**Kick-off: low pallet robot**

Our dealers lose orders in warehouses whose aisles are too tight for driverless fork trucks. Those customers need a low battery robot that takes a loaded pallet straight off the floor, carries it through the hall and sets it down again, with no stand or station. We plan 300 a year.

**The pallet.** 1000 mm wide and 1200 deep, entered from the 1000 side. It has three runners and no boards across the underside. The centre runner is up to 190 wide, with 700 to 950 between the outer runners. Openings are 95 to 130 high. Payload is 1000 kg, or 800 kg where the opening is under 105. Loads stand up to 1.2 m tall, with their centre up to 100 mm off the middle lengthwise.

**The machine**
- At most 1250 mm wide and 1550 long; it turns within a 1.8 m circle.
- At most 320 mm high, to pass empty under rack beams.
- At most 400 kg, for the dealers' tail lifts.
- At least 1.3 m/s empty and 1.0 m/s loaded; from 1.0 m/s loaded it stops within 1 m.
- A pallet is picked up in 40 s or less.
- Eight hours of mixed duty on one charge.
- Dry halls, 5 to 40 °C, ramps of 5 %, floors up to 8 mm out of plane under any one wheel.
- It finds its way without wires, tape or reflectors.
- It must pass ISO 3691-4 for driverless trucks.

**Service.** A dealer's fitter must be able to change any drive on site with hand tools and a small hoist.

**Cost and shop.** Works cost is to stay under 15,000 euros. We cut, fold and weld steel handling gear and do light machining. There is no money for moulds or dies. We have two assembly bays, so large units should be built separately and brought together late.

The designer's answer:

**Getting under the pallet, then under the load**

The length limit settles the layout. A pallet truck with fixed forks needs 1200 mm of fork and some 600 of body, which is 1.8 m and too long. A flat robot with a lifting deck is short enough, but needs the pallet on a stand. So I let the forks leave the body. They run into the pallet and lift it, the body backs underneath, and the forks set the runners on the deck.

In plan the body becomes an E. Three prongs lie under the three runners, and a fork lies in each of the two slots. Forks and rails span 618 and leave 246 between them. That gives 28 beside a 190 centre runner and 41 beside outer runners 700 apart. An 800 wide Euro pallet doesn't fit.

The deck stands 170 high. A 150 drive wheel leaves 15 under the deck plate, and its suspension uses up to 11.5 of that.

**Reach: 1400 out of a 1058 slot**

The pallet starts with its middle 1400 behind the deck's middle, which leaves 184 between pallet and tail edge. A single slide can't travel further than its slot is long, so each fork has a middle stage and both slides travel 700. A rack drives the stage, and leaf chains double its travel.

Two reach motors would need synchronising and cost another servo. One 400 W motor with a 50:1 gearbox turns a cross shaft with two 24-tooth pinions of module 2. Its rated 54 N m over a 24 radius gives 2250 N at the racks, and half of that, 1.1 kN, at the forks. A 1000 kg pallet on rollers at 3 % resistance asks about 300 N; the rest is for rail friction and acceleration. A limiter slips at 75 N m. If one fork jams, its chain then sees 1560 N against a strength of 9 kN.

The rails must not carry the payload. Each fork's tray hangs on four springs with six rollers 7 above the floor. Under load it sinks until they bear, and it can follow a hollow 5 deeper. Besides the carriage's own weight, the rails then carry the springs' push, about 0.9 kN a fork at most.

**Lift: 90 high when closed**

The fork enters 95 openings at 90 high and rises by 239. Less the 7 of float, its loaded top reaches 322. With a 130 opening the runners then pass 22 above the deck.

Only a scissor folds this flat, but it pushes hard when closed. One scissor with 640 arms would need twice the thrust of 320 arms at the same height, so two short ones stand in line. A ball screw with right-hand and left-hand halves spreads both. With a 105 opening the full load comes on after 22 of lift, when the pins stand 52 apart in height. Thrust is 4905 x 316 / 52 = 29.8 kN, or 26 N m on a 5 mm lead at 90 % efficiency. A 750 W servo through 16:1 gives 36 N m, and the difference covers pivot friction. Pivots run in composite bushes on ground pins. The tracks are milled in 450 HB plate below and in C45 above, whose upper flanks are to be hardened; the model doesn't call for that yet.

**Two driven wheels on a bad floor**

On a 5 % ramp with 1.5 % rolling resistance, 1325 kg needs 845 N. That is 32 N m at each wheel, against 36 rated. Each wheel shares a rocker with a front caster, so its grip grows with the load. The rockers pivot 220 ahead of the wheels, because the body would tip about that line in braking. I estimate 2 m/s² before the tail lifts.

A twisted floor can still take most of the weight off one pivot. A balance beam between the rear casters would cure that, but would cross both slots. Instead a die spring presses each wheel down: 81 N/mm x 19 = 1540 N, times 115/220, is 800 N at the tyre.

**The prong that hangs free**

The centre prong has no wheel. With half the load on it, centred up to 560 behind its root, it puts up to 2.7 kN m into the closed end. Behind each slot I weld a cross wall, front wall, two ribs, shelf and lid into a torsion box, which passes the moment to the outer prongs. The stages' roots stand below these boxes, so the cross wall has two doorways; it is S355 and the other walls S235.

**Making 300 a year**

Castings would need patterns and heavy machining. The frame is laser-cut plate, 5 for walls and 8 for the floor, welded in a fixture. The decks' threads are cut after welding, so that they line up. Covers are 2 mm sheet, folded and rolled, with feet screwed down from above. Rails are sawn from bright bar, then milled. Only racks and pinions need gear cutting. Motors, gearboxes, wheels, casters, ball screws, chains, battery and sensors are bought.

A mapping laser under the cap of a 272.5 high mast finds the way. Four corner scanners look out at 70 high, and safety edges line the nose, the front corners and the outer prongs' tails. The 51.2 V, 30 Ah battery lies in the centre prong.

Each fork has two travelling cables. They roll over a sheave on the stage, as on a lift truck's mast, so their length stays constant. The 8 mm motor cable bends at a radius of 56, seven diameters, and a sprung grip keeps both taut.

**Bringing it together**

Each rocker is built with its motor, wheel and caster, lowered in and pinned. Each fork is built complete on the bench and slides into its slot from the open end. The reach drive is lowered into mesh, then come electrics, covers, decks and hood. Service follows the same path backwards.

**Against the brief**

- **Payload:** the lift's torque for 1000 kg is met by calculation. With a 95 opening the load comes on after 12 of lift, where the screw gives 5.4 kN a fork against 3.9 for 800 kg: met. The strength of frame and forks is to be tested, but that of the forks' rollers is missed, as the sum under ramps shows. I estimate 300 MPa at the cross wall's outer door corners with the floor 10 out of plane, against a yield of 355. That is the frame's tightest place. Yield doesn't cover fatigue at these cut corners, which has to be worked out before release.
- **Pallet sizes:** met on a level floor, with 5 over the forks in the lowest opening. On an uneven floor the long reach can use that up, so entry there is to be tested.
- **Size:** met at 1102 wide, 1385 long and 272.5 high, turning within 1593.
- **Mass:** met at 325 kg.
- **Speed:** met, except loaded down a ramp. 3000 rpm gives 1.47 m/s, and I limit it to 1.2 loaded. Down a 5 % ramp stopping allows only 0.5, which misses the 1.0 asked for.
- **Stopping:** to be tested on the level, missed down a ramp. With the load 100 aft and one wheel on a 10 step, I estimate grip for only 0.7 m/s², which stops 1.0 m/s in 0.71 m. A 5 % descent takes 0.49 of that, and the stop grows to 2.4 m. There the controller board, which feels the slope by its inertial sensor, holds the loaded robot to 0.5 m/s, which stops in 0.6 m but costs time. The safety controller can't feel it and still allows 1.2, which would take 3.4 m to stop, so it needs a safety-rated slope sensor of its own. To stop from 1.0 m/s within 1 m down there, grip must also rise above 0.99 m/s², by stronger rocker springs or braked rear casters, which have yet to be sized. Loaded descents must wait for both, for the ISO 3691-4 tests, and until grip is tested on a ramp, because below 0.49 no speed is slow enough.
- **Pick-up:** met by calculation. Reach 5 s, lift 9, backing under 5 and lowering 9 make 28 s, before acceleration.
- **Eight hours:** 1536 Wh at a mean 190 W gives 8.1 h, but only from a new battery run flat. The charge left after ageing has to be worked out, and a larger battery fitted if it falls short. The mean is an estimate, to be tested.
- **Ramps:** torque is met, and the nose clears the foot by nearly 6, thanks to a chin that rises by 3 degrees. A sharp 5 % crest is met: it stands 9 into the body's line near the tray's middle, where rollers hanging 7 clear would strike it. So the tray has none there, and itself hangs 13 clear. At the root rollers the crest stands in by 4.6, which leaves 2.4 for tyre squash and play in the rails. Whether the tray carries the load across the gap of 720 is to be tested. Its rollers' strength is missed: with the load 100 toward the root and the last pair of rollers idle, as an uneven floor can leave it in a pick-up, the pair before it would bear 4905 x 580 / 720 = 3950 N, against a rated 2940. Both pairs must give way to rollers for 250 kg, or 4900 N a pair; whether these come 50 x 20 has to be checked.
- **Floor:** the rockers follow 8 mm, and the rollers stay just clear when one rear caster drops that far. Grip is to be tested. The rear casters' strength is missed: with the floor 10 out of plane, I estimate up to 4.4 kN on one of them while the loaded robot speeds up, and it is rated for 3.9. Both must give way to casters for 500 kg, or 4.9 kN; whether these come 92 high has to be checked. Steps of 15 can't be crossed.
- **Temperature, navigation and ISO 3691-4:** to be tested.
- **Changing drives on site:** the layout allows it; a lift motor means drawing out the fork. To be tested.
- **Cost:** not costed, so it isn't shown to stay under 15,000 euros; parts and hours must be priced before release. The single reach motor, the plate frame and the catalogue drives serve it.

One more trade-off: with empty forks fully out, I expect the body to lean back about 0.3 degrees until their tip rollers touch the floor.

I haven't yet put the stronger casters and rollers, the slope sensor or the means for more grip into the model below. They hold up its release for safety, and so do the fatigue sum for the cross wall's corners and the test of the tray and its rollers.

design.py (build123d, millimetres) builds the pieces and their assembly, and ends with product, the parts list, where each made piece names the folder of its shop programs. Its other words: bodies: what moves as one, the first standing still; joins: how the copies of a body hold; joints: a tree, each at 0 in the pose drawn; stops: copies that meet at the end of a range; loops: pins that close a linkage; couples: gears, screws, belts and cables; rolls: how it runs on the floor; springs: their two ends; cables: drawn only; order: each copy with the way it comes from, and how far; show: about six seconds of the product at work; along: threaded on before the wire is fixed; carries: the load of its use; yearly: how many are made in a year; spec: the ratings, loads, sizes and flows of such a product; drives: what moves each axis; tools: tool points with their payload; tolerances: datums, sizes and fits that matter, by piece. Part 1 of 5:

FILE: design.py
"""Low pallet robot for 1000 kg: an E-shaped body on two drive wheels, with two telescopic scissor forks and a mapping laser."""

import math

from build123d import *

# The nose points to +y and the forks run out to -y. The origin lies on the floor between the drive wheels.

SIDES = (-1, 1)
UP, DOWN, RIGHT, LEFT, FORE, AFT = (0, 0, 1), (0, 0, -1), (1, 0, 0), (-1, 0, 0), (0, 1, 0), (0, -1, 0)
PITCH = {3: 0.5, 4: 0.7, 5: 0.8, 6: 1, 8: 1.25, 10: 1.5, 12: 1, 18: 1}  # 12 and 18 are the sensors' fine threads
CLEARANCE = {3: 3.4, 4: 4.5, 5: 5.5, 6: 6.6, 8: 9}
SINK = 2.24  # a countersunk head, in diameters
LEAD_IN = 0.5
SEAM = 0.5  # gap between covers

# Body outline
HALF_WIDTH, END, WAIST, TAIL_STEP, WAIST_BLEND = 533, 598, 510, -400, 20
DECK, DECK_T = 170, 5
FLOOR, FLOOR_T = 20, 8
WALL_T = 5
WALL_TOP, FLOOR_TOP = DECK - DECK_T, FLOOR + FLOOR_T
TAIL_R, FRONT_R, TIP_R = 80, 55, 20
RAMP_START, RAMP_ANGLE = -480, 15  # the prongs slope down at the open end, and slip under the pallet's runners
FORK_X, SLOT_HALF, SLOT_END, SLOT_MOUTH = 216, 94, 460, -565
SLOT_EASE = 2  # a slot's outer wall stands back by the frame's welding tolerance
SLOT_IN, SLOT_OUT = FORK_X - SLOT_HALF, FORK_X + SLOT_HALF + SLOT_EASE
SLOT_W, SLOT_MIDDLE = SLOT_OUT - SLOT_IN, (SLOT_IN + SLOT_OUT) / 2
NOSE, NOSE_FLAT, NOSE_ROOT, NOSE_R, FASCIA_T = 751, 70, 335, 60, 3
NOSE_ANGLE = math.atan2(NOSE - END, NOSE_ROOT - NOSE_FLAT)
CHIN_START, CHIN_ANGLE = 640, 3  # the floor plate's underside rises toward the nose, and so clears the foot of a ramp
HOOD_HALF, HOOD_BACK, HOOD_TOP = 205, 605, 194
FRONT_WALL, FRONT_WALL_HALF = 585, 335  # behind each slot the cross wall, a shelf, this wall and a lid are welded into a closed torsion box
BOX_BACK = SLOT_END + WALL_T
BOX_MIDDLE = (BOX_BACK + FRONT_WALL) / 2
STAGE_DOOR = 88  # height of the opening at each slot's end, and of the box's shelf
DOOR_INNER_R, DOOR_OUTER_R = 24, 4  # the centre prong hangs on the opening's inner corner, and the cable sheave passes the outer one
GUSSET_L, GUSSET_IN, GUSSET_OUT = 50, 6, 20  # a box's lid widens toward the cross wall; the power board and the converter are lowered past it
BOX_WINDOW, BOX_WINDOW_Z = (60, 32), 125  # the harness passes through the boxes
TAIL_RECESS = (190, 20)  # under the centre prong's end, where the floor charger's brushes run in
LIFTING_SLOTS, LIFTING_SLOT_Z = (-140, 310), 143
# The skin's pieces in plan, as (x, y, corner radius), with the inside on their left
TAIL_SKIN = [(SLOT_OUT, SLOT_MOUTH - SEAM), (SLOT_OUT, -END, TIP_R), (HALF_WIDTH, -END, TAIL_R), (HALF_WIDTH, TAIL_STEP - SEAM)]
CENTRE_SKIN = [(-SLOT_IN, SLOT_MOUTH - SEAM), (-SLOT_IN, -END, TIP_R), (SLOT_IN, -END, TIP_R), (SLOT_IN, SLOT_MOUTH - SEAM)]
CORNER_SKIN = [(HALF_WIDTH, BOX_BACK + SEAM), (HALF_WIDTH, END, FRONT_R), (NOSE_ROOT + SEAM, END)]
NOSE_SKIN = [(NOSE_ROOT, END), (NOSE_FLAT, NOSE, NOSE_R), (-NOSE_FLAT, NOSE, NOSE_R), (-NOSE_ROOT, END)]

# Decks and what carries them
BEARER_W, BEARER_T, BEARER_INSET = 25, 8, 35
OUTER_SPAN, CENTRE_SPAN, FRONT_SPAN = WAIST - SLOT_OUT - 2 * WALL_T, 2 * (SLOT_IN - WALL_T), FRONT_WALL - BOX_BACK
OUTER_MIDDLE = (WAIST + SLOT_OUT) / 2
ROOT_BEARER = SLOT_END - BEARER_W / 2  # each prong's foremost bearer is welded to the cross wall too, and braces the walls' tops
OUTER_BEARERS, CENTRE_BEARERS = (-372, -100, ROOT_BEARER), (-466, -165, 0, ROOT_BEARER)
LUG, CORNER_LUG_X, HOOD_LUG_X = 26, 470, 150

# Covers, lights, safety edges and what looks out through the skin
COVER_T, TAB, TAIL_TAB, TAB_HOLE = 2, 24, 36, 15  # the tail's tab is longer, so that a driver passes the lamp
TAIL_TABS, CORNER_TABS, CENTRE_TAB = ((345, 435), (-485, -435)), ((350, 440), (472, 512)), (-100, 100)
BUMPER, BUMPER_H, BUMPER_Z = 18, 30, 39
NOSE_BUMPER_H = 25  # the nose's edge is slimmer, and stays above the chin
TAIL_EDGE = [(SLOT_OUT + 6, -END), TAIL_SKIN[2], (HALF_WIDTH, TAIL_STEP + WALL_T)]
CORNER_EDGE = [(HALF_WIDTH, SLOT_END), CORNER_SKIN[1], (NOSE_ROOT + 10, END)]
SCAN_Z, SCAN_SLOT, SCAN_POST = 70, 20, 6  # the slots run on to a narrow post at each cover's end, so that the scanners see along the waisted sides
SCANNERS, SCANNER_D, SCANNER_HOLES = ((498, -540), (501, 552)), 52, 30
FOOT_WAYS, FOOT_L, FOOT_W, FOOT_T, FOOT_HOLES = ((0, 1), (-1, -1)), (-22, 49), 36, 4, (41, 20)  # a scanner's foot is screwed down from above
LAMP_X, LAMP_Z, LAMP_L, LAMP_H = 391, 100, 106, 24
LAMP_STUDS, LAMP_STUD_RISE, LAMP_STANDOFF = 70, 19, 12
LENS_FLANGE, LENS_BOSS = (118, 41, 2), 3
GLOW_Z, GLOW_H = 150, 12
GLOW_PATH = [(HALF_WIDTH, 485), CORNER_SKIN[1], (385, END)]
TAIL_GLOW_Y, TAIL_GLOW_Z = (-508, -418), 144
SIDE_GLOW, SIDE_GLOW_Y, SIDE_GLOW_Z = 780, 32, 35
SIDE_LEAD, GROMMET_D = (SIDE_GLOW_Y - SIDE_GLOW / 2 - 20, SIDE_GLOW_Z + 7), 14
PANEL_HOLE, SENSOR_HOLE, LEAD_HOLE = 22.3, 12.2, 6
CORNER_BUTTON, SIDE_STOP = (405, 112), (-345, 120)
NOSE_BUTTONS, POWER_BUTTON, SPEAKER, ANTENNA = ((-168, 135), (-168, 98)), (-25, 84), (200, 115), (112, 90)
DISPLAY, DISPLAY_SIZE, DISPLAY_HOLES = (-250, 112), (112, 72), (124, 60)  # five inches
CAMERA_Z, CAMERA_SIZE, CAMERA_HOLES = 115, (76, 20), 90
SLOT_SENSOR_Z, BUTTON_DEPTH, BEZEL_DEPTH = 146, 30, 18
GAUGE_Z, GAUGE_HEAD = 53, 24

# Mast
MAST_TOP, CAP_D, CAP_H, CAP_Y = 272.5, 100, 16, 674
POST_Y, POST_W, POST_T, POST_L = 632, 25, 10, 150
LASER_Y, LASER_D, LASER_H, LASER_HOLES = 680, 64, 76, 44
POST_TOP = MAST_TOP - CAP_H
SHELF_TOP, SHELF_T = POST_TOP - LASER_H - 2, 3
POST_CLAMPS, POST_SHELF = (115, 133), (148, 160)  # screw heights
STAND_T, STAND_W, STAND_FOOT, STAND_TOP = 4, 50, 36, 160  # its slot sets the laser's height

# Running gear
WHEEL_D, WHEEL_W, WHEEL_X, WHEEL_HOLES = 150, 50, 462, 36
AXLE_Z = WHEEL_D / 2
ROCKER_X, ROCKER_T, ROCKER_Y, ROCKER_Z, ROCKER_SWING = 422, 10, 220, 136, 3  # the pivots are the line that the body would tip over in braking
ROCKER_TUBE, ROCKER_TUBE_D, ROCKER_PIN_D, BOSS_T = (319, 491), 32, 20, 12
KEEPER_T, KEEPER_HOLES, KEEPER_DROP = 3, 30, 19
BUMP_X, BUMP_Y, BUMP = ROCKER_X + ROCKER_T / 2, (135, 290), 15
WHEEL_BAY, GEAR_BAY, MOTOR_BAY = ((332, 494), (-72, 75)), ((332, 426), (50, 122)), ((345, 413), (100, 200))  # openings in the floor, for the rocker's whole swing
CASTER_H, CASTER_D, CASTER_TRAIL, CASTER_HOLES, CASTER_PLATE_T = 92, 65, 25, 70, 10
FRONT_CASTER, REAR_CASTER = (ROCKER_X + ROCKER_T / 2, 380), (400, -475)
BRIDGE_END, CASTER_RIB_X = -525, 453
# A preloaded die spring on each rocker keeps its drive wheel pressed down where an uneven floor takes the body's weight off that pivot
DIE_HOLE, DIE_ROD, DIE_BORE, DIE_OUTSIDE, DIE_FREE, DIE_FITTED, DIE_RATE = 40, 20, 21, 38.4, 102, 83, 81  # ISO 10243, medium duty
DIE_Y, DIE_SCREW_D, DIE_SHOULDER = 105, 12, 100
DIE_BOSS_D, DIE_BOSS_H, DIE_BOSS_SPIGOT = 32, 24, (20, 6)
DIE_CAP_T, DIE_CAP_SPIGOT, DIE_CAP_BORE = 4, 8, DIE_SCREW_D + 0.2
DIE_SEAT_W, DIE_POCKET, DIE_SEAT_HOLE = 50, 5, 24  # the hole clears the screw over the rocker's whole swing
# Shoulder screws ISO 7379, by their shoulder: thread, its length, neck, its length, head, its height, socket, its depth
SHOULDER_SCREWS = {8: (6, 11, 4.6, 2.6, 13, 5.5, 4, 3.3), 12: (10, 16, 7.9, 3, 18, 8, 6, 4.9)}
DIE_THREAD, DIE_THREAD_L, _, DIE_NECK_L = SHOULDER_SCREWS[DIE_SCREW_D][:4]
# Servo motors: frame, length, bolt circle, screw, pilot, shaft, shaft length
WHEEL_MOTOR, LIFT_MOTOR, REACH_MOTOR = (80, 160, 90, 6, 70, 19, 30), (60, 150, 70, 5, 50, 14, 25), (60, 125, 70, 5, 50, 14, 25)
MOTOR_FLANGE, MOTOR_KEY = 8, 5
PLUG_D, PLUG_L, PLUG_AT, PLUG_RISE, GLAND_AT, GLAND_H = 18, 35, 70, 11, 11, 6  # a motor's angled plug lies along its side
# Right-angle gearboxes: size, output axis to motor face, square of the mounting holes, screw
WHEEL_BOX, REACH_BOX = (84, 110, 68, 6), (76, 88, 60, 5)
WHEEL_RATIO, REACH_RATIO, LIFT_RATIO = 16, 50, 16
WHEEL_BOX_PILOT, WHEEL_FLANGE = 64, 50

# Telescopic stage; sizes across are from the fork's middle
REACH, OVERRUN = 1400, 4  # the hard stops of reach and lift lie this far beyond the working strokes
STAGE_TRAVEL = REACH / 2 + OVERRUN
RAIL_U, RAIL_W, RAIL_Z, RAIL_H = 82, 22, 36, 28
RAIL_ROOT, RAIL_TIP = 515, -550
RAIL_Y, RAIL_L = (RAIL_ROOT + RAIL_TIP) / 2, RAIL_ROOT - RAIL_TIP
# Greased T-slots hook both rails to the carriage, and the rack rail to the centre wall. The outer wall's plain strip only carries
RAIL_WEB, GROOVE, T_SLOT, RAIL_LIP = 6.8, 12.5, 18.5, 2.7
STRIP_L, STRIP_H, STRIP_T, STRIP_HOLES = 900, 12, 8, range(-432, 433, 108)
HOOK_NECK, HOOK_HEAD, HOOK_T, STRIP_LEAD_IN = 11.5, 18, 4, 1.5
WALL_STRIP_Y, CARRIAGE_STRIP_Y = -50, -45
YOKE_BACK, YOKE_NOSE, YOKE_T, YOKE_SCREWS = 456, 581, 12, (466, 505)
# Leaf chain AL322 (9 kN) doubles the stage's travel
CHAIN_W, CHAIN_H = 6.8, 7.7
PULLEY_R, PULLEY_W, PULLEY_SEAT, PULLEY_FACE, PULLEY_ROOM = 18.5, 8.6, 6.4, 2.4, 48
CHAIN_ASIDE = PULLEY_FACE + CHAIN_W / 2 + 0.4
PULLEYS = ((RAIL_U - CHAIN_ASIDE, 432), (RAIL_U + CHAIN_ASIDE, -528))  # chain plane and y: the root's pulls the fork in, the tip's pulls it out
ANCHOR_L, ANCHOR_T, BODY_ANCHOR_Y, FORK_ANCHOR_Y, ANCHOR_HOLES, CHAIN_BOLT_L = 30, 8, -345, 360, 46, 30
CHAIN_STUD = (9, 8)  # thread in the anchor, and left outside to take up slack
STOP_HEAD, STAGE_STOP_ASIDE = 7, 1.5
STAGE_STOP_Y = BODY_ANCHOR_Y + ANCHOR_L / 2 + STAGE_TRAVEL + STOP_HEAD / 2
FORK_STOP_Y = FORK_ANCHOR_Y - ANCHOR_L / 2 - STAGE_TRAVEL - STOP_HEAD / 2
# As on a lift truck's mast, each fork's two cables roll over a sheave on the stage, and a sprung grip keeps them taut
FORK_CABLES, FORK_CABLE_U, FORK_CABLE_Z, FORK_CABLE_PITCH = (5, 8), 89, 75, 8  # the sensors' cable lies under the motor's
FORK_CABLE_LEVELS = (FORK_CABLE_Z - FORK_CABLE_PITCH / 2, FORK_CABLE_Z + FORK_CABLE_PITCH / 2)
SHEAVE_Y, SHEAVE_R, SHEAVE_RIM, SHEAVE_FLANGE, SHEAVE_SHOULDER = 520, 56, 60, 2, 30
SHEAVE_U, RETURN_U = FORK_CABLE_U - SHEAVE_R, FORK_CABLE_U - 2 * SHEAVE_R
GUARD_PIN_R, GUARD_PIN_ANGLES, GUARD_PIN_H = 66, (55, 145), 40  # they keep slack cables in their grooves
# The cables pull 25 beside the grip's guide. Its two dry bushes stand 32 apart, so it would lock only at a friction of 0.64, five times theirs
GRIP_Y, GRIP_L, GRIP_U, GRIP_Z, GRIP_EYE, GRIP_SLIT, GRIP_TRAVEL = -255, 40, (83, 123), (64, 94), 114, 1.5, 7
GRIP_BUSH, GRIP_SCREWS, GRIP_SCREW_Z, GRIP_HINGE_Z, GRIP_LUG = (8, 10, 8), 20, 88, 65.5, (26, 12, 24)
# On the fork two screwed jaws take the grip's pull, 182 N at most; they squeeze the cables by an eighth
JAW, JAW_U, JAW_GROOVES, JAW_SCREWS = (25, 24, 9), -22, (6, -7), 12
JAW_SEATS = list(zip(FORK_CABLES, (2.2, 3.5)))  # each groove's diameter and depth

# Reach drive
MODULE, PINION_TEETH, BACKLASH, RACK_Z, RACK_W = 2, 24, 0.3, 60, 11
TOOTH_PITCH, PINION_R, RACK_GAPS = math.pi * MODULE, MODULE * PINION_TEETH / 2, 167
SHAFT_Y, SHAFT_Z = RAIL_Y - 34 * TOOTH_PITCH, RACK_Z + PINION_R
SHAFT_D, SHAFT_END_D, SHAFT_SHOULDER, SHAFT_HALF = 25, 20, 100, 132
SHAFT_BEARING = (20, 42, 12)
SHAFT_BEARING_SEAT, LOOSE_SEAT = SHAFT_BEARING[1] - 0.02, SHAFT_BEARING[1] + 0.02  # N7 at the locating bearing, G7 at the loose one
PINION_X, PINION_W, PINION_HUB_D, PINION_RECESS = 123, 9, 32, 3
PINION_KEY, PINION_KEY_X, SHAFT_KEY = (6, 6, 16, 3.5), 120.3, (8, 7, 50, 4)  # width, height, length, depth in the shaft
REACH_BOX_X = -6  # its mounting face
BEARING_PLATE, BEARING_PLATE_DROP, BEARING_PLATE_HOLES = (70, 106, 20), 30, [(y, z) for y in (-27, 27) for z in (31, 60)]
GUARD_W, GUARD_T, GUARD_SKIN, GUARD_GAP, GUARD_SLOPE = 80, 12, 1.2, 1.5, 45  # its sloping top leads the lowering fork past
GUARD_R, GUARD_FOOT = PINION_R + MODULE + GUARD_GAP, RACK_Z + MODULE + GUARD_GAP - SHAFT_Z
TORQUE_T, TORQUE_FOOT, TORQUE_HOLES = 4, 42, 50

# Fork
FORK_HALF, FORK_TOP, LIFT = 80, 90, 239
FLOAT, FLOAT_TRAVEL = 7, 12  # the rollers meet a level floor after 7, and can follow it 5 lower
FORK_TIP, FORK_HEEL, FORK_R, FORK_CAP = -598, 456, 28, 38
TOP_T, SKIRT_Z = 4, 71
FORK_NOSE_T, FORK_NOSE_Z, FORK_NOSE_END, FORK_NOSE_HOLES = 2.5, (13, 58), -555, 44
FORK_SENSORS, FORK_SENSOR_Z = 28, 38
BAR_U, BAR_T, BAR_Z, BAR_Y = 64, 6, (13.5, 48), (-585, YOKE_BACK - 0.2)
TIE_TOP, TIE_T, TIE_IN, TIE_OUT = 26, 12, 10.5, 16.5
SPRING_U, SPRING_Y, SPRING_D, SPRING_WIRE, SPRING_COILS, SPRING_FITTED, SPRING_FREE = 43, (-579, 438), 24, 2.5, 4.5, 33, 47
FLOAT_SHOULDER, FLOAT_BUSH_D, FLOAT_BORE = 40, 14, 8.6
TRAY_HALF, TRAY_T, TRAY_Z, TRAY_TOP, TRAY_FLOOR = 61, 5, 13, 62, (-563, 204.5)
TRAY_IN, TRAY_BED = TRAY_HALF - TRAY_T, TRAY_Z + TRAY_T
SPRING_BAR, SPRING_BAR_TOP = (120, 24, 6), TIE_TOP + FLOAT_SHOULDER
LIFT_SWITCH_U, LIFT_SWITCH_H = 16, 17  # it sees that the fork's top is down
FORK_BOX, FORK_BOX_Y, FORK_BOX_Z, FORK_BOX_HOLES, FORK_BOX_PITCH = (56, 20, 18), 334, 45, 22, 18  # it stands upright, and its M8 plugs lie along the motor
ROLLER_D, ROLLER_W, ROLLER_SLEEVE, ROLLER_SOCKET, WALL_ROLLERS, TIP_ROLLERS = 50, 20, 21, 5, (240, 295), -480  # none between, where a ramp's crest comes nearest
ROLLER_Z = FLOAT + ROLLER_D / 2
RIB_U, RIB_T, RIB_Y, TOP_SCREWS = 58, 8, (-558, 416), (-470, -180, 45, 370)  # no thread lies near the root axle, where the heel bends the ribs most
AXLE_END_D, AXLE_SHOULDER = 10, RIB_U - 0.2
GRIP_SHOULDER = SPRING_FITTED + GRIP_L + GRIP_TRAVEL
GRIP_LUG_Y = GRIP_Y + GRIP_L / 2 + SPRING_FITTED

# Scissors: two to a fork, mirrored about the middle of the ball screw
SCISSOR_Y, SLIDER_GAP = -180, 45
ARM_L, ARM_T, ARM_RADII, LOW_EYE_R = 320, 10, (15, 22, 10.5), 20
LOW_Z, HIGH_Z = 44, 74
INNER_U, OUTER_U = 38, 50
ARM_RUN = math.sqrt(ARM_L**2 - (HIGH_Z - LOW_Z) ** 2)
LIFT_TRAVEL = LIFT + OVERRUN
SLIDER_TRAVEL = ARM_RUN - math.sqrt(ARM_L**2 - (HIGH_Z - LOW_Z + LIFT_TRAVEL) ** 2)
# As a full pallet is picked up, the root nut pushes 23 kN: 31 MPa in the low bushes, on hardened journals, and 29 in the middle ones. All journals are ground
LOW_BUSH, MID_BUSH, HIGH_BUSH, ROCKER_BUSH = (25, 28, 16.5, 35), (20, 23, 21.5, 30), (12, 14, 9, 20), (20, 23, 21.5, 30)  # bore, outside, length, flange
TAIL_BUSH = (10, 12, 10)
RUNNING = 0.04  # play of a pin in its bush
ARM_BOSS_D, CENTRE_PIN_SEAT = 36, 25  # a boss doubles the inner arm's thickness at the centre pin, which is welded into the outer arm
LOW_BOSS_T = 5  # a boss inside each low eye lengthens its seat to 15
CENTRE_PIN_GROOVE = OUTER_U - INNER_U + ARM_T + 0.3
INNER_TIE, OUTER_TIE, ARM_TIE = (260, 0), (270, 6), (30, 10, 16)  # along and above the arm; width, thickness, screw spacing
FOLLOWER_D, FOLLOWER_W, FOLLOWER_STUD, FOLLOWER_SHANK = 16, 11.6, 16, 8
TRACK_W, TRACK_L = FOLLOWER_D + 0.2, SLIDER_TRAVEL + FOLLOWER_D + 2
CROSSHEAD, TRUNNION_END, NUT_HOLES = (52.6, 48, 40), 51.4, 36
SCREW_D, SCREW_LEAD, SCREW_TAIL, SCREW_END, SCREW_KEY, SCREW_KEY_Y = 25, 5, -430, 228, (5, 5, 20, 3), 216
NUT_D, NUT_L, NUT_FLANGE = 40, 51, (62, 48, 10)
SCREW_THREAD, STOP_COLLAR = SLIDER_GAP + SLIDER_TRAVEL + NUT_L - CROSSHEAD[2] / 2, (34, 6)  # the nuts end their stroke on collars, so that the stop's force stays in the screw
BLOCK_HALF, BLOCK_TOP, BLOCK_SCREW_U = 38.2, 56, 30
# Both blocks are screwed into the welded tray, and its sides and their seats are reamed in line with one stepped reamer; the blocks then stay with that tray
PIVOT_SPIGOT, PIVOT_JOURNAL = (16, 12), BAR_U - BLOCK_HALF - 0.6
ROOT_BLOCK_Y, ROOT_BLOCK_HALF, ROOT_BLOCK_TOP, ROOT_SCREWS = (160, 205), 31.5, 67.5, (169, 195)
# A pallet lies nearer the root scissor, whose nut then pushes 16 kN more than the other: a roller thrust bearing on each side of the block's web takes that
THRUST_BEARING, THRUST_WASHER, THRUST_WEB, THRUST_COLLAR, LOCK_NUT = (20, 35, 10), 2.75, (174, 183), (34.5, 8), (32, 6)
THRUST_Y, LOCK_NUT_Y = THRUST_WEB[0] - THRUST_BEARING[2] - THRUST_COLLAR[1], THRUST_WEB[1] + THRUST_BEARING[2]
LIFT_BOX_L, LIFT_BOX_HOLES, LIFT_BOX_PILOT = 70, 52 / math.sqrt(2), 40
TIP_BLOCK_W, ROLLER_POST_W, ROLLER_POST_Y, POST_SCREWS = 35, 20, (-524, -418), (-512, -446)

# Electrics: length, width and height of the bought cases, and their sockets' columns and rows
CASES = {"Servo drive": (116, 80, 36, 4, 1), "Junction box": (100, 50, 20, 4, 2), "Converter": (90, 54, 30, 1, 1), "Ethernet switch": (90, 54, 28, 3, 1),
         "Navigation computer": (116, 76, 36, 4, 2), "Safety controller": (150, 76, 26, 6, 3), "Contactor": (66, 44, 56, 3, 1), "Brake chopper": (100, 34, 30, 1, 1)}
EAR, EAR_T = 12, 3
SOCKET_PITCH, SOCKET_H = 25, 8  # 10 is left between the nuts of M12 plugs (IEC 61076-2-101), and each lead rises straight for its plug's 45
BATTERY, BATTERY_Y, BATTERY_HOLES, BATTERY_LANE = (200, 344, 128), 240, (150, 364), 108
CHARGER_Y, CHARGER, CHARGER_HOLES, CHARGER_GLAND = -530, (148, 40), 164, -24
CHARGER_PADS = {"Minus contact": -48, "Pilot contact": 0, "Plus contact": 48}
READER, READER_HOLES = (56, 50, 55), 40
BOARD_T, BOARD_STANDOFF, BOARD_INSET = 1.6, 10, 5
BOARDS = {"Power board": ((-30, BOX_MIDDLE), (160, 108)), "Controller board": ((0, -95), (110, 80))}
LAMP_BOARD, LAMP_PLUG = (104, 37), (0, 14)
POWER_PLUGS = {"left wheel": (-72, -23), "left lift": (-72, -1), "hand charger": (-72, 21), "right wheel": (72, -23), "right lift": (72, -1), "converter": (72, 22),
               "battery minus": (-6, -30), "battery plus": (-4, 35), "contactor feed": (14, 35), "contactor": (14, -12), "charger": (-50, -46), "reach": (52, -46), "controller": (24, -47),
               "charge contactor": (-24, 46), "chopper": (52, 46), "safety": (-46, 47), "switch": (-60, 46), "computer": (28, 47)}
POWER_FUSES = {"left wheel": (-55, -19.5), "left lift": (-55, 2.5), "hand charger": (-55, 24.5), "right wheel": (55, -19.5), "right lift": (55, 2.5), "converter": (55, 19),
               "charger": (-48, -36), "reach": (50, -36), "chopper": (50, 36)}
STUD_POSTS = ((5, 16), (7, -23))  # they back the power board where its studs are tightened
CONTROLLER_PLUGS = {"supply": (38, 32), "left drives": (-36, 32), "right drives": (-17, 32), "reach drive": (34, -32), "safety": (-46, 8), "towing": (47, -17),
                    "reader": (0, 32), "computer": (-34, -32), "battery": (-16, -32)}


# ---- Drawing aids ----
def at(x=0, y=0, z=0, axis=UP, across=None):
    """A place whose own z points along axis."""
    return Location(Plane((x, y, z), x_dir=across or (FORE if abs(Vector(axis).X) > 0.99 else RIGHT if abs(Vector(axis).X) < 0.01 else UP), z_dir=axis))


def square(width, height=None):
    return [Pos(x * width / 2, y * (height or width) / 2) for x in SIDES for y in SIDES]


def pair(width):
    return [Pos(x * width / 2, 0) for x in SIDES]


def path(corners, close=False):
    """Lines and arcs through corners, each (x, y) or (x, y, radius)."""
    points, runs = [Vector(c[0], c[1]) for c in corners], []
    for i, (corner, p) in enumerate(zip(corners, points)):
        if len(corner) > 2 and corner[2]:
            a, b = (points[i - 1] - p).normalized(), (points[(i + 1) % len(points)] - p).normalized()
            half, r = math.radians(a.get_angle(b)) / 2, corner[2]
            runs.append((p + a * (r / math.tan(half)), p + (a + b).normalized() * (r / math.sin(half) - r), p + b * (r / math.tan(half))))
        else:
            runs.append((p,))
    edges = []
    for i, run in enumerate(runs):
        if len(run) == 3:
            edges.append(Edge.make_three_point_arc(*run))
        following = runs[(i + 1) % len(runs)][0]
        if (close or i + 1 < len(runs)) and (following - run[-1]).length > 1e-6:
            edges.append(Edge.make_line(run[-1], following))
    return Wire(edges)


def outline(corners):
    return Face(path(corners, close=True))


def shifted(corners, by):
    """The same run of corners, moved to its left."""
    points, out = [Vector(c[0], c[1]) for c in corners], []
    ways = [(b - a).normalized() for a, b in zip(points, points[1:])]
    for corner, p, a, b in zip(corners, points, ways[:1] + ways, ways + ways[-1:]):
        q = p + Vector(-(a + b).Y, (a + b).X) * (by / (1 + a.dot(b)))
        out.append((q.X, q.Y, corner[2] - by * math.copysign(1, a.cross(b).Z) if len(corner) > 2 else 0))
    return out


def band(corners, thickness):
    """The section of a bent sheet that lies to the left of corners."""
    return outline([*corners, *shifted(corners, thickness)[::-1]])


def mirrored(corners):
    return [(-c[0], *c[1:]) for c in reversed(corners)]


def half_section(*corners):
    """Corners (radius, z), to be revolved about z."""
    return Plane.XZ * outline(corners)


def holes(places, d, depth, sink=0):
    """Plain holes from each place, against its z; sink is the diameter of a countersink or lead-in."""
    mouth = [(sink / 2, 0), (d / 2, (d - sink) / 2)] if sink else [(d / 2, 0)]
    tool = Solid.revolve(half_section((0, 0), *mouth, (d / 2, -depth), (0, -depth)), 360, Axis.Z)
    add([place * tool for place in places], mode=Mode.SUBTRACT)


def screw_holes(places, d, depth, sunk=False):
    holes(places, CLEARANCE[d], depth, SINK * d if sunk else 0)


def blind_holes(places, d, depth, tapped=True):
    """Tapped or reamed to depth; the drill goes on, and ends in its point."""
    core, more = (d - PITCH[d], 2.5 * PITCH[d]) if tapped else (d - 0.2, 0.5)
    mouth = [(d / 2, 0)] if tapped else [(d / 2 + LEAD_IN, 0), (d / 2, -LEAD_IN)]
    tool = Solid.revolve(half_section((0, 0), *mouth, (d / 2, -depth), (core / 2, -depth), (core / 2, -depth - more), (0, -depth - more - 0.3 * core)), 360, Axis.Z)
    add([place * tool for place in places], mode=Mode.SUBTRACT)


def box(x, y, z, mode=Mode.ADD):
    """A block between the given limits."""
    add(Solid.make_box(abs(x[1] - x[0]), abs(y[1] - y[0]), abs(z[1] - z[0]), Plane((min(x), min(y), min(z)))), mode=mode)


def rod(place, d, length, mode=Mode.ADD):
    add(place * Solid.make_cylinder(d / 2, length), mode=mode)


def about(middle, size):
    return (middle - size / 2, middle + size / 2)


def under_ramp(y):
    return WALL_TOP - max(0, RAMP_START - y) * math.tan(math.radians(RAMP_ANGLE))


def on_fascia(x, z):
    """A place on the nose's flat middle, or on one of its slanting faces."""
    if abs(x) < NOSE_FLAT:
        return at(x, NOSE, z, FORE, LEFT)
    normal = (math.copysign(math.sin(NOSE_ANGLE), x), math.cos(NOSE_ANGLE), 0)
    return at(x, NOSE - (abs(x) - NOSE_FLAT) * math.tan(NOSE_ANGLE), z, normal, (-normal[1], normal[0], 0))


def behind(places, depth):
    """The places on the far side of a wall, looking the other way."""
    return [p * Pos(0, 0, -depth) * Rot(180, 0, 0) for p in places]


def lifted(places, by):
    return [p * Pos(0, 0, by) for p in places]


def each(places, pattern):
    return [p * q for p in places for q in pattern]


def opposite(place):
    """The like place on the robot's left."""
    p, z = place.position, Plane(place).z_dir
    return at(-p.X, p.Y, p.Z, (-z.X, z.Y, z.Z))


def both_sides(places):
    return [*map(opposite, places), *places]


def across_fork(u, spots):
    """Places at both sides of a fork, looking outward."""
    return [at(s * u, y, z, (s, 0, 0)) for y, z in spots for s in SIDES]


def fixed_y(way):
    return SCISSOR_Y + way * (SLIDER_GAP + ARM_RUN)


def slider_y(way):
    return SCISSOR_Y + way * SLIDER_GAP


def arm_place(u, way, inner):
    """An arm's own x runs from its low pin to its high pin, and its y points up."""
    run = ARM_RUN * way * (1 if inner else -1)
    return at(u, slider_y(way) if inner else fixed_y(way), LOW_Z, (math.copysign(1, run), 0, 0), (0, run, HIGH_Z - LOW_Z))


# ---- Hole patterns that two or more pieces share ----
def tab_holes(y, tabs, hand=1, tab=TAB):
    (x0, x1), (y0, y1), inset = *tabs, hand * (tab - TAB + TAB_HOLE)
    return [Pos(x0 + TAB_HOLE, y - inset), Pos(x1 - TAB_HOLE, y - inset), Pos(HALF_WIDTH - TAB_HOLE, (y0 + y1) / 2)]


TAIL_TAB_HOLES, CORNER_TAB_HOLES = tab_holes(-END, TAIL_TABS, -1, TAIL_TAB), tab_holes(END, CORNER_TABS)
CENTRE_TAB_HOLES = each([Pos(0, TAIL_TAB - TAB + TAB_HOLE - END)], pair(150))
COVER_HOLES = both_sides(TAIL_TAB_HOLES) + both_sides(CORNER_TAB_HOLES) + CENTRE_TAB_HOLES
TAIL_EDGE_HOLES = [at(x, -END, BUMPER_Z, AFT) for x in (338, 442)] + [at(HALF_WIDTH, y, BUMPER_Z, RIGHT) for y in (-500, -420)]
CORNER_EDGE_HOLES = [at(x, END, BUMPER_Z, FORE) for x in (380, 460)] + [at(HALF_WIDTH, 490, BUMPER_Z, RIGHT)]
NOSE_EDGE_HOLES = [at(0, NOSE, BUMPER_Z, FORE), *(on_fascia(x, BUMPER_Z) for x in (-220, 220))]
TAIL_LEAD, CORNER_LEAD, NOSE_LEAD = at(HALF_WIDTH, -460, BUMPER_Z + 4, RIGHT), at(HALF_WIDTH, 515, BUMPER_Z + 4, RIGHT), at(-32, NOSE, BUMPER_Z + 4, FORE)
LAMP = at(LAMP_X, -END, LAMP_Z, AFT)
LAMP_HOLES = each([Pos(0, LAMP_STUD_RISE)], pair(LAMP_STUDS))
SCANNER_PLACES = [at(s * x, y, FLOOR_TOP, UP, (s * dx, dy, 0)) for s in SIDES for (x, y), (dx, dy) in zip(SCANNERS, FOOT_WAYS)]
FOOT_SCREWS = [Pos(FOOT_HOLES[0], s * FOOT_HOLES[1] / 2) for s in SIDES]
NOSE_UNITS = [on_fascia(*spot) for spot in (*NOSE_BUTTONS, POWER_BUTTON, SPEAKER, ANTENNA)]
CAMERA_PLACE = on_fascia(0, CAMERA_Z)
CHIN = Pos(0, CHIN_START, FLOOR) * Rot(CHIN_ANGLE, 0, 0)
HOOD_LUGS = [on_fascia(s * HOOD_LUG_X, HOOD_TOP - COVER_T) * Pos(0, 0, -FASCIA_T - LUG / 2) * Rot(-90, 0, 0) for s in SIDES]
CORNER_LUGS = [Pos(s * CORNER_LUG_X, BOX_BACK + LUG / 2, WALL_TOP) for s in SIDES]
BEARERS = {OUTER_SPAN: both_sides([Pos(OUTER_MIDDLE, y, WALL_TOP) for y in OUTER_BEARERS]), CENTRE_SPAN: [Pos(0, y, WALL_TOP) for y in CENTRE_BEARERS],
           FRONT_SPAN: [at(s * SLOT_MIDDLE, BOX_MIDDLE, WALL_TOP, UP, FORE) for s in SIDES]}
DECK_HOLES = {span: lifted(each(places, pair(span - 2 * BEARER_INSET)), DECK_T) for span, places in BEARERS.items()}
DECK_HOLES[FRONT_SPAN] += lifted(CORNER_LUGS, DECK_T)
WALL_STRIP_HOLES = [(WALL_STRIP_Y + hole, RAIL_Z) for hole in STRIP_HOLES]
CARRIAGE_STRIP_HOLES = [(CARRIAGE_STRIP_Y + hole, RAIL_Z) for hole in STRIP_HOLES]
GUARD_PINS = [Pos(SHEAVE_U, SHEAVE_Y) * Rot(0, 0, angle) * Pos(GUARD_PIN_R, 0) for angle in GUARD_PIN_ANGLES]
FORK_BOX_SCREWS = [(FORK_BOX_Y, z) for z in about(FORK_BOX_Z, FORK_BOX_HOLES)]
JAW_HOLES = [Pos(0, y) for y in about(0, JAW_SCREWS)]
ANCHOR_SCREWS = [(BODY_ANCHOR_Y + s * ANCHOR_HOLES / 2, RAIL_Z + PULLEY_R) for s in SIDES]
KEEPER_SCREWS = [(ROCKER_Y + s * KEEPER_HOLES / 2, ROCKER_Z - KEEPER_DROP) for s in SIDES]
BUMP_PLACES = both_sides([Pos(BUMP_X, y, FLOOR_TOP) for y in BUMP_Y])
DIE_PLACES = both_sides([Pos(WHEEL_X, DIE_Y, FLOOR_TOP)])
CASE_PLACES = {"Servo drive": [*both_sides([Pos(420, y, FLOOR_TOP) for y in (-165, -262)]), at(60, -365, FLOOR_TOP, UP, FORE)],
               "Junction box": both_sides([Pos(420, -333, FLOOR_TOP), Pos(386, 547, FLOOR_TOP)]),
               "Converter": [Pos(398, 494, FLOOR_TOP)], "Ethernet switch": [Pos(-398, 494, FLOOR_TOP)], "Navigation computer": [Pos(114, 631, FLOOR_TOP)], "Safety controller": [Pos(-114, 631, FLOOR_TOP)],
               "Contactor": [at(84, 537, FLOOR_TOP, UP, FORE), Pos(-76, 693, FLOOR_TOP)], "Brake chopper": [Pos(55, 689, FLOOR_TOP)]}
CASE_HOLES = [p for name, places in CASE_PLACES.items() for p in each(places, pair(CASES[name][0] + EAR))] + each([Pos(0, CHARGER_Y, FLOOR_TOP)], pair(CHARGER_HOLES))
BOARD_POSTS = {name: square(l - 2 * BOARD_INSET, w - 2 * BOARD_INSET) for name, (_, (l, w)) in BOARDS.items()}
BOARD_POSTS["Power board"] += [Pos(*spot) for spot in STUD_POSTS]
BOARD_HOLES = [p for name, (spot, _) in BOARDS.items() for p in each([Pos(*spot, FLOOR_TOP)], BOARD_POSTS[name])]
BATTERY_FEET = each([Pos(0, BATTERY_Y, FLOOR_TOP)], square(*BATTERY_HOLES))
STAND_FEET = each([Pos(0, POST_Y - 24, FLOOR_TOP)], pair(28))
TORQUE_FEET = each([at(REACH_BOX_X + 28, SHAFT_Y, FLOOR_TOP, UP, FORE)], pair(TORQUE_HOLES))
TRAY_SCREWS = [*(Pos(s * BLOCK_SCREW_U, y) for y in ROOT_SCREWS for s in SIDES), *(Pos(s * 12, fixed_y(-1)) for s in SIDES), *(Pos(0, y) for y in POST_SCREWS)]

# ---- Frame: one weldment, in the robot's coordinates ----
def make_floor_plate(blank=False):
    half = [(SLOT_IN, -END, TIP_R), (SLOT_IN, RAIL_ROOT + 0.2), (SLOT_OUT, RAIL_ROOT + 0.2), *TAIL_SKIN[1:3], (HALF_WIDTH, TAIL_STEP + WALL_T), (WAIST, TAIL_STEP + WALL_T),
            (WAIST, SLOT_END), (HALF_WIDTH, SLOT_END), CORNER_SKIN[1], *NOSE_SKIN[:2]]
    with BuildPart() as plate:
        with BuildSketch(Plane.XY.offset(FLOOR)):
            add(outline(half + mirrored(half)))
            for (x0, x1), (y0, y1) in (WHEEL_BAY, GEAR_BAY, MOTOR_BAY):
                with Locations(*both_sides([Pos((x0 + x1) / 2, (y0 + y1) / 2)])):
                    RectangleRounded(x1 - x0, y1 - y0, 10, mode=Mode.SUBTRACT)
            for caster, d in ((FRONT_CASTER, 144), (REAR_CASTER, 138)):
                with Locations(*both_sides([Pos(*caster)])):
                    Circle(d / 2, mode=Mode.SUBTRACT)
            Circle(40, mode=Mode.SUBTRACT)  # the code reader looks through here
            with Locations((0, CHARGER_Y)):
                RectangleRounded(CHARGER[0] + 1, CHARGER[1] + 1, 4, mode=Mode.SUBTRACT)
            with Locations((0, -END)):
                RectangleRounded(TAIL_RECESS[0], 2 * TAIL_RECESS[1], 6, mode=Mode.SUBTRACT)
        extrude(amount=FLOOR_T)
        holes(lifted(COVER_HOLES, FLOOR_TOP) + each(SCANNER_PLACES, FOOT_SCREWS), 4, FLOOR_T)
        holes(BOARD_HOLES, 3, FLOOR_T)
        holes(CASE_HOLES + BUMP_PLACES, 4, FLOOR_T)
        holes(BATTERY_FEET + STAND_FEET + TORQUE_FEET, 6, FLOOR_T)
        holes(DIE_PLACES, DIE_BOSS_SPIGOT[0] + 0.3, FLOOR_T)
        if not blank:
            split(bisect_by=Plane(CHIN), keep=Keep.TOP)
    return plate.part


def ramped(front, back, bottom=FLOOR_TOP):
    """A lengthwise wall seen from the side: its top follows the deck."""
    return outline([(back, bottom), (front, bottom), (front, WALL_TOP), (RAMP_START + 1, WALL_TOP), (back, under_ramp(back) - 0.3)])


def wall_spots(spots):
    return [at(WALL_T, y, z, RIGHT) for y, z in spots]


def make_centre_wall():
    with BuildPart() as wall:
        with BuildSketch(Plane.YZ):
            add(ramped(SLOT_END, SLOT_MOUTH))
            with Locations((SHAFT_Y, WALL_TOP)):  # the reach drive is lowered in here
                SlotCenterToCenter(2 * (WALL_TOP - SHAFT_Z), PINION_HUB_D + 4, rotation=90, mode=Mode.SUBTRACT)
            with Locations((ROCKER_Y, ROCKER_Z)):  # way in for the rocker's pin
                Circle(12, mode=Mode.SUBTRACT)
        extrude(amount=WALL_T)
        holes(wall_spots(WALL_STRIP_HOLES), 4, WALL_T)
        screw_holes(wall_spots([(SHAFT_Y + y, SHAFT_Z + z) for y, z in BEARING_PLATE_HOLES]), 5, WALL_T)
    return wall.part


def make_slot_wall():
    with BuildPart() as wall:
        with BuildSketch(Plane.YZ):
            add(ramped(SLOT_END, SLOT_MOUTH))
            with Locations((BODY_ANCHOR_Y, RAIL_Z + PULLEY_R)):
                Rectangle(ANCHOR_L + 1, ANCHOR_T + 1, mode=Mode.SUBTRACT)
            with Locations((GRIP_Y, sum(GRIP_Z) / 2)):  # the cable grip slides here
                Rectangle(GRIP_L + 2 * GRIP_TRAVEL, GRIP_Z[1] - GRIP_Z[0] + 1, mode=Mode.SUBTRACT)
            with Locations((GRIP_Y - GRIP_L / 2 - 26, FORK_CABLE_Z)):  # the fork's cables pass here
                SlotOverall(66, 19, mode=Mode.SUBTRACT)
        extrude(amount=WALL_T)
        holes(wall_spots(WALL_STRIP_HOLES + ANCHOR_SCREWS), 4, WALL_T)
        holes(wall_spots(KEEPER_SCREWS), 5, WALL_T)
        holes(wall_spots([(ROCKER_Y, ROCKER_Z)]), ROCKER_PIN_D + 0.2, WALL_T)
    return wall.part


def make_side_wall():
    with BuildPart() as wall:
        with BuildSketch(Plane.YZ):
            add(outline([(TAIL_STEP + WALL_T, FLOOR_TOP), (SLOT_END, FLOOR_TOP), (SLOT_END, WALL_TOP), (TAIL_STEP + WALL_T, WALL_TOP)]))
            with Locations(*[(y, LIFTING_SLOT_Z) for y in LIFTING_SLOTS]):  # for crane hooks, and the drives' air
                SlotOverall(80, 18, mode=Mode.SUBTRACT)
            with Locations(SIDE_STOP):
                Circle(PANEL_HOLE / 2, mode=Mode.SUBTRACT)
            with Locations((WHEEL_HOLES / 2, AXLE_Z)):  # a key reaches the wheel's screws through here
                Circle(5, mode=Mode.SUBTRACT)
            with Locations(SIDE_LEAD):  # lead of the light strip
                Circle(GROMMET_D / 2, mode=Mode.SUBTRACT)
        extrude(amount=WALL_T)
    return wall.part


def make_cross_wall():
    with BuildPart() as wall:
        box((-HALF_WIDTH, HALF_WIDTH), (0, WALL_T), (FLOOR_TOP, WALL_TOP))
        with BuildSketch(Plane.XZ):
            add(outline([(SLOT_IN, FLOOR), (SLOT_OUT, FLOOR), (SLOT_OUT, STAGE_DOOR, DOOR_OUTER_R), (SLOT_IN, STAGE_DOOR, DOOR_INNER_R)]))  # the stages' roots stand under the boxes
            mirror(about=Plane.YZ)
            with Locations(*[(s * 354, 122) for s in SIDES]):  # cable ways
                RectangleRounded(44, 40, 10)
            with Locations((0, 110)):
                RectangleRounded(200, 60, 16)
            with Locations(*[(s * HALF_WIDTH, SCAN_Z) for s in SIDES]):  # the scanners look along the sides
                Rectangle(2 * (HALF_WIDTH - WAIST), SCAN_SLOT)
        extrude(amount=-WALL_T, mode=Mode.SUBTRACT)
        holes([at(s * FORK_X, 0, SLOT_SENSOR_Z, AFT) for s in SIDES], 12, WALL_T)
    return wall.part


def make_front_wall():
    with BuildPart() as wall:
        box((-FRONT_WALL_HALF, FRONT_WALL_HALF), (0, WALL_T), (FLOOR_TOP, WALL_TOP))
        with BuildSketch(Plane.XZ):
            with Locations(*[(s * 62, 112) for s in SIDES]):
                RectangleRounded(76, 60, 12)
        extrude(amount=-WALL_T, mode=Mode.SUBTRACT)
        holes([at(s * FORK_X, WALL_T, GAUGE_Z, FORE) for s in SIDES], 18, WALL_T)
    return wall.part


def make_box_rib():
    with BuildPart() as rib:
        box((0, WALL_T), (BOX_BACK, FRONT_WALL), (FLOOR_TOP, WALL_TOP - BEARER_T))
        with BuildSketch(Plane.YZ):
            with Locations((BOX_MIDDLE, BOX_WINDOW_Z)):
                RectangleRounded(*BOX_WINDOW, 10)
        extrude(amount=WALL_T, mode=Mode.SUBTRACT)
    return rib.part


def make_box_shelf():
    with BuildPart() as shelf:
        box(about(0, SLOT_W), about(0, FRONT_SPAN), (0, WALL_T))
    return shelf.part


def make_box_lid():  # it lies on both ribs, and the front deck is screwed to it
    inner, outer, waist = SLOT_IN - WALL_T, SLOT_OUT + WALL_T, BOX_BACK + GUSSET_L
    with BuildPart() as lid:
        with BuildSketch():
            add(outline([(inner - GUSSET_IN, BOX_BACK), (outer + GUSSET_OUT, BOX_BACK), (outer, waist), (outer, FRONT_WALL), (inner, FRONT_WALL), (inner, waist)]))
        extrude(amount=BEARER_T / 2, both=True)
        holes(each([at(SLOT_MIDDLE, BOX_MIDDLE, BEARER_T / 2, UP, FORE)], pair(FRONT_SPAN - 2 * BEARER_INSET)), 5, BEARER_T)
    return lid.part


def make_tail_bulkhead():
    width = HALF_WIDTH - SLOT_OUT - WALL_T
    with BuildPart() as wall:
        box((0, width), about(0, WALL_T), (FLOOR_TOP, WALL_TOP))
        with BuildSketch(Plane.XZ):
            with Locations((163, 122)):  # cable way
                RectangleRounded(32, 44, 8)
            with Locations((width, SCAN_Z)):  # the scanner looks along the side
                Rectangle(2 * (HALF_WIDTH - WAIST), SCAN_SLOT)
        extrude(amount=WALL_T, both=True, mode=Mode.SUBTRACT)
    return wall.part


def make_caster_bridge():
    with BuildPart() as bridge:
        box((SLOT_OUT + WALL_T, CASTER_RIB_X + 12), (BRIDGE_END, TAIL_STEP), about(0, CASTER_PLATE_T))
        screw_holes(each([Pos(*REAR_CASTER, CASTER_PLATE_T / 2)], square(CASTER_HOLES)), 8, CASTER_PLATE_T)
    return bridge.part


def make_caster_rib():
    with BuildPart() as rib:
        with BuildSketch(Plane.YZ):
            add(ramped(TAIL_STEP, BRIDGE_END, CASTER_H + CASTER_PLATE_T))
        extrude(amount=WALL_T)
    return rib.part


def make_pivot_boss():  # it is welded on a mandrel through the slot wall's bore
    with BuildPart() as boss:
        with BuildSketch():
            Circle(20)
        extrude(amount=-BOSS_T)
        holes([Pos()], ROCKER_PIN_D + 0.2, BOSS_T, ROCKER_PIN_D + 2.2)
    return boss.part


def make_spring_boss():  # it anchors the rocker's spring, whose seat lands on it when the wheel hangs free
    r, spigot, depth = DIE_BOSS_D / 2, DIE_BOSS_SPIGOT[0] / 2, DIE_BOSS_SPIGOT[1]
    with BuildPart() as boss:
        revolve(half_section((0, -depth), (spigot - LEAD_IN, -depth), (spigot, LEAD_IN - depth), (spigot, 0), (r, 0), (r, DIE_BOSS_H - LEAD_IN), (r - LEAD_IN, DIE_BOSS_H), (0, DIE_BOSS_H)), Axis.Z)
        blind_holes([Pos(0, 0, DIE_BOSS_H)], DIE_THREAD, DIE_THREAD_L + 3)
    return boss.part


def make_bearer(span):
    with BuildPart() as bearer:
        box(about(0, span), about(0, BEARER_W), (-BEARER_T, 0))
        holes(pair(span - 2 * BEARER_INSET), 5, BEARER_T)
        if span == CENTRE_SPAN:  # one carries the pallet sensor, one the code reader
            holes([Pos()], SENSOR_HOLE, BEARER_T)
            screw_holes(pair(READER_HOLES), 4, BEARER_T, sunk=True)
    return bearer.part


def make_outer_bearer():
    return make_bearer(OUTER_SPAN)


def make_centre_bearer():
    return make_bearer(CENTRE_SPAN)


def make_grip_lug():
    wall = SLOT_OUT + WALL_T - FORK_X - GRIP_EYE
    with BuildPart() as lug:
        box((wall, wall + GRIP_LUG[0]), about(0, GRIP_LUG[2]), (-GRIP_LUG[1], 0))
        holes([Pos()], 6, GRIP_LUG[1])
    return lug.part


def make_deck_lug():
    with BuildPart() as lug:
        box(about(0, LUG), about(0, LUG), (-BEARER_T, 0))
        holes([Pos()], 5, BEARER_T)
    return lug.part


def make_nose_fascia():
    with BuildPart() as fascia:
        with BuildSketch(Plane.XY.offset(FLOOR_TOP)):
            add(band(NOSE_SKIN, FASCIA_T))
        extrude(amount=HOOD_TOP - COVER_T - FLOOR_TOP)
        for s in SIDES:  # the wings end under the deck
            with Locations(on_fascia(s * HOOD_HALF, WALL_TOP)):
                Box(200, 50, 10, align=(Align.MAX if s > 0 else Align.MIN, Align.MIN, Align.CENTER), mode=Mode.SUBTRACT)
        for place, size in ((on_fascia(*DISPLAY), DISPLAY_SIZE), (CAMERA_PLACE, CAMERA_SIZE)):
            with BuildSketch(Plane(place)):
                RectangleRounded(size[0] + 1, size[1] + 1, 3)
            extrude(amount=-FASCIA_T, mode=Mode.SUBTRACT)
        holes(NOSE_UNITS, PANEL_HOLE, FASCIA_T)
        holes(each([on_fascia(*DISPLAY)], square(*DISPLAY_HOLES)) + each([CAMERA_PLACE], pair(CAMERA_HOLES)), 3, FASCIA_T)
        screw_holes(NOSE_EDGE_HOLES, 4, FASCIA_T)
        holes([NOSE_LEAD], LEAD_HOLE, FASCIA_T)
    return fascia.part


# ---- Decks and covers ----
def make_prong_deck(x0, x1, radii, span):
    with BuildPart() as deck:
        with BuildSketch(Plane.YZ.offset(x0)):
            add(band([(1 - END, under_ramp(1 - END)), (RAMP_START, WALL_TOP, 2 * DECK_T), (SLOT_END - SEAM, WALL_TOP)], DECK_T))
        extrude(amount=x1 - x0)
        for x, radius in zip((x0, x1), radii):
            fillet(min(deck.edges(), key=lambda e: (e.center() - Vector(x, -END, under_ramp(-END) + DECK_T / 2)).length), radius)
        if span == OUTER_SPAN:
            box((WAIST, x1), (TAIL_STEP + WALL_T, SLOT_END), (WALL_TOP, DECK), Mode.SUBTRACT)
            fillet(deck.edges().sort_by_distance((WAIST, TAIL_STEP + WALL_T, DECK - DECK_T / 2))[0], WAIST_BLEND)
        else:
            holes([Pos(0, CENTRE_BEARERS[-1], DECK)], 17, DECK_T)  # for the pallet sensor
        screw_holes([p for p in DECK_HOLES[span] if x0 < p.position.X < x1], 5, DECK_T, sunk=True)
    return deck.part


def make_right_deck():
    return make_prong_deck(SLOT_OUT, HALF_WIDTH, (TIP_R, TAIL_R), OUTER_SPAN)


def make_left_deck():
    return mirror(make_right_deck(), Plane.YZ)


def make_centre_deck():
    return make_prong_deck(-SLOT_IN, SLOT_IN, (TIP_R, TIP_R), CENTRE_SPAN)


def make_front_deck():
    step = on_fascia(HOOD_HALF + SEAM, 0)
    outer, inner = step.position, (step * Pos(0, 0, -8)).position
    half = [(HALF_WIDTH, SLOT_END), CORNER_SKIN[1], NOSE_SKIN[0], (outer.X, outer.Y), (inner.X, inner.Y), (inner.X, HOOD_BACK + 4, 3)]
    with BuildPart() as deck:
        with BuildSketch(Plane.XY.offset(WALL_TOP)):
            add(outline(half + mirrored(half)))
        extrude(amount=DECK_T)
        screw_holes(DECK_HOLES[FRONT_SPAN], 5, DECK_T, sunk=True)
    return deck.part


def make_hood():
    bend = 2 * COVER_T
    side, back = HOOD_HALF - bend - 1, HOOD_BACK + bend + 1
    corner = on_fascia(side, 0).position.Y
    flange = lambda edge, way: band([(edge, DECK), (edge, HOOD_TOP, bend), (edge + way * (bend + 2), HOOD_TOP)], -way * COVER_T)
    with BuildPart() as hood:
        with BuildSketch(Plane.XY.offset(HOOD_TOP)):
            half = [(side, back), (side, corner), NOSE_SKIN[1]]
            add(outline(half + mirrored(half)))
            with Locations((0, LASER_Y)):
                Circle(LASER_D / 2 + 1.5, mode=Mode.SUBTRACT)
            with Locations((0, POST_Y + 9)):
                RectangleRounded(POST_W + 3, 21, 1.5, mode=Mode.SUBTRACT)
        extrude(amount=-COVER_T)
        with BuildSketch(Plane.YZ):
            add(flange(HOOD_BACK, 1))
        extrude(amount=side, both=True)
        with BuildSketch(Plane.XZ.offset(-back)):
            add([flange(-HOOD_HALF, 1), flange(HOOD_HALF, -1)])
        extrude(amount=back - corner + 8)
        screw_holes(lifted(HOOD_LUGS, COVER_T), 5, COVER_T)
    return hood.part


def tab(edge, way, length=TAB):
    """Section of a cover's foot, bent in from the skin at edge."""
    return band([(edge, FLOOR_TOP + 2 * COVER_T + 1), (edge, FLOOR_TOP, 2 * COVER_T), (edge + way * length, FLOOR_TOP)], way * COVER_T)


def make_cover(skin, end, tabs, tab_spots, length=TAB):
    """A bent wall that stands on tabs, which are screwed down from above, and ends just under the deck."""
    foot = FLOOR_TOP + 2 * COVER_T
    with BuildPart() as cover:
        with BuildSketch(Plane.XY.offset(foot)):
            add(band(skin, COVER_T))
        extrude(amount=WALL_TOP - SEAM - foot)
        if end < 0:
            with BuildSketch(Plane.YZ):
                add(outline([(RAMP_START, WALL_TOP - SEAM), (end - 1, under_ramp(end - 1) - SEAM), (end - 1, DECK), (RAMP_START, DECK)]))
            extrude(amount=END, both=True, mode=Mode.SUBTRACT)
        with BuildSketch(Plane.YZ.offset(tabs[0][0])):
            add(tab(end, -math.copysign(1, end), length))
        extrude(amount=tabs[0][1] - tabs[0][0])
        for y0, y1 in tabs[1:]:
            with BuildSketch(Plane.XZ.offset(-y1)):
                add(tab(HALF_WIDTH, -1))
            extrude(amount=y1 - y0)
        screw_holes(lifted(tab_spots, FLOOR_TOP + COVER_T), 4, COVER_T)
    return cover.part


def make_centre_cover():
    return make_cover(CENTRE_SKIN, -END, [CENTRE_TAB], CENTRE_TAB_HOLES, TAIL_TAB)


def make_right_tail_cover():
    with BuildPart() as cover:
        add(make_cover(TAIL_SKIN, -END, TAIL_TABS, TAIL_TAB_HOLES, TAIL_TAB))
        box((345, HALF_WIDTH), (-END, TAIL_STEP - SEAM - SCAN_POST), about(SCAN_Z, SCAN_SLOT), Mode.SUBTRACT)
        box((WAIST, HALF_WIDTH), (TAIL_GLOW_Y[0] - 0.3, TAIL_GLOW_Y[1] + 0.3), about(TAIL_GLOW_Z, GLOW_H), Mode.SUBTRACT)
        with BuildSketch(Plane(LAMP)):
            SlotOverall(LAMP_L, LAMP_H)
        extrude(amount=-COVER_T, mode=Mode.SUBTRACT)
        holes(each([LAMP], LAMP_HOLES), 3, COVER_T)
        screw_holes(TAIL_EDGE_HOLES, 4, COVER_T)
        holes([TAIL_LEAD], LEAD_HOLE, COVER_T)
    return cover.part


def make_left_tail_cover():
    return mirror(make_right_tail_cover(), Plane.YZ)


def make_right_corner_cover():
    with BuildPart() as cover:
        add(make_cover(CORNER_SKIN, END, CORNER_TABS, CORNER_TAB_HOLES))
        for y, z, height in ((BOX_BACK + SEAM + SCAN_POST, SCAN_Z, SCAN_SLOT), (GLOW_PATH[0][1] - 0.3, GLOW_Z, GLOW_H)):
            box((GLOW_PATH[2][0] - 0.3, HALF_WIDTH), (y, END), about(z, height), Mode.SUBTRACT)
        holes([at(CORNER_BUTTON[0], END, CORNER_BUTTON[1], FORE)], PANEL_HOLE, COVER_T)
        screw_holes(CORNER_EDGE_HOLES, 4, COVER_T)
        holes([CORNER_LEAD], LEAD_HOLE, COVER_T)
    return cover.part


def make_left_corner_cover():
    return mirror(make_right_corner_cover(), Plane.YZ)


def make_scanner_foot():
    half = [(FOOT_L[0], FOOT_W / 2, 16), (FOOT_L[1], FOOT_W / 2, 4)]
    with BuildPart() as foot:
        with BuildSketch():
            add(outline(half + [(x, -y, r) for x, y, r in reversed(half)]))
        extrude(amount=FOOT_T, dir=UP)
        screw_holes(behind(pair(SCANNER_HOLES), 0), 4, FOOT_T, sunk=True)
        screw_holes(lifted(FOOT_SCREWS, FOOT_T), 4, FOOT_T)
    return foot.part


def make_lamp_lens():
    length, height, thickness = LENS_FLANGE
    with BuildPart() as lens:
        with Locations((0, 5.5, 0)):
            Box(length, height, thickness, align=(Align.CENTER, Align.CENTER, Align.MAX))
        with BuildSketch():
            SlotOverall(LAMP_L - 0.8, LAMP_H - 0.8)
        extrude(amount=LENS_BOSS)
        holes(LAMP_HOLES, 4, thickness)
    return lens.part


# ---- Mast ----
def make_mast_stand():
    with BuildPart() as stand:
        with BuildSketch(Plane.YZ):
            add(band([(POST_Y - STAND_FOOT, FLOOR_TOP), (POST_Y, FLOOR_TOP, 2 * STAND_T), (POST_Y, STAND_TOP)], STAND_T))
        extrude(amount=STAND_W / 2, both=True)
        with BuildSketch(Plane.XZ.offset(-POST_Y)):
            with Locations((0, POST_CLAMPS[0] + 15)):
                SlotCenterToCenter(30, CLEARANCE[6], rotation=90)
        extrude(amount=STAND_T, mode=Mode.SUBTRACT)
        screw_holes(lifted(STAND_FEET, STAND_T), 6, STAND_T)
    return stand.part


def make_mast_post():
    with BuildPart() as post:
        box(about(0, POST_W), about(0, POST_T), (POST_TOP - POST_L, POST_TOP))
        holes([at(0, POST_T / 2, z, FORE) for z in POST_CLAMPS], 6, POST_T)
        holes([at(0, POST_T / 2, z, FORE) for z in POST_SHELF], 4, POST_T)
        blind_holes(lifted(pair(13), POST_TOP), 4, 10)
    return post.part
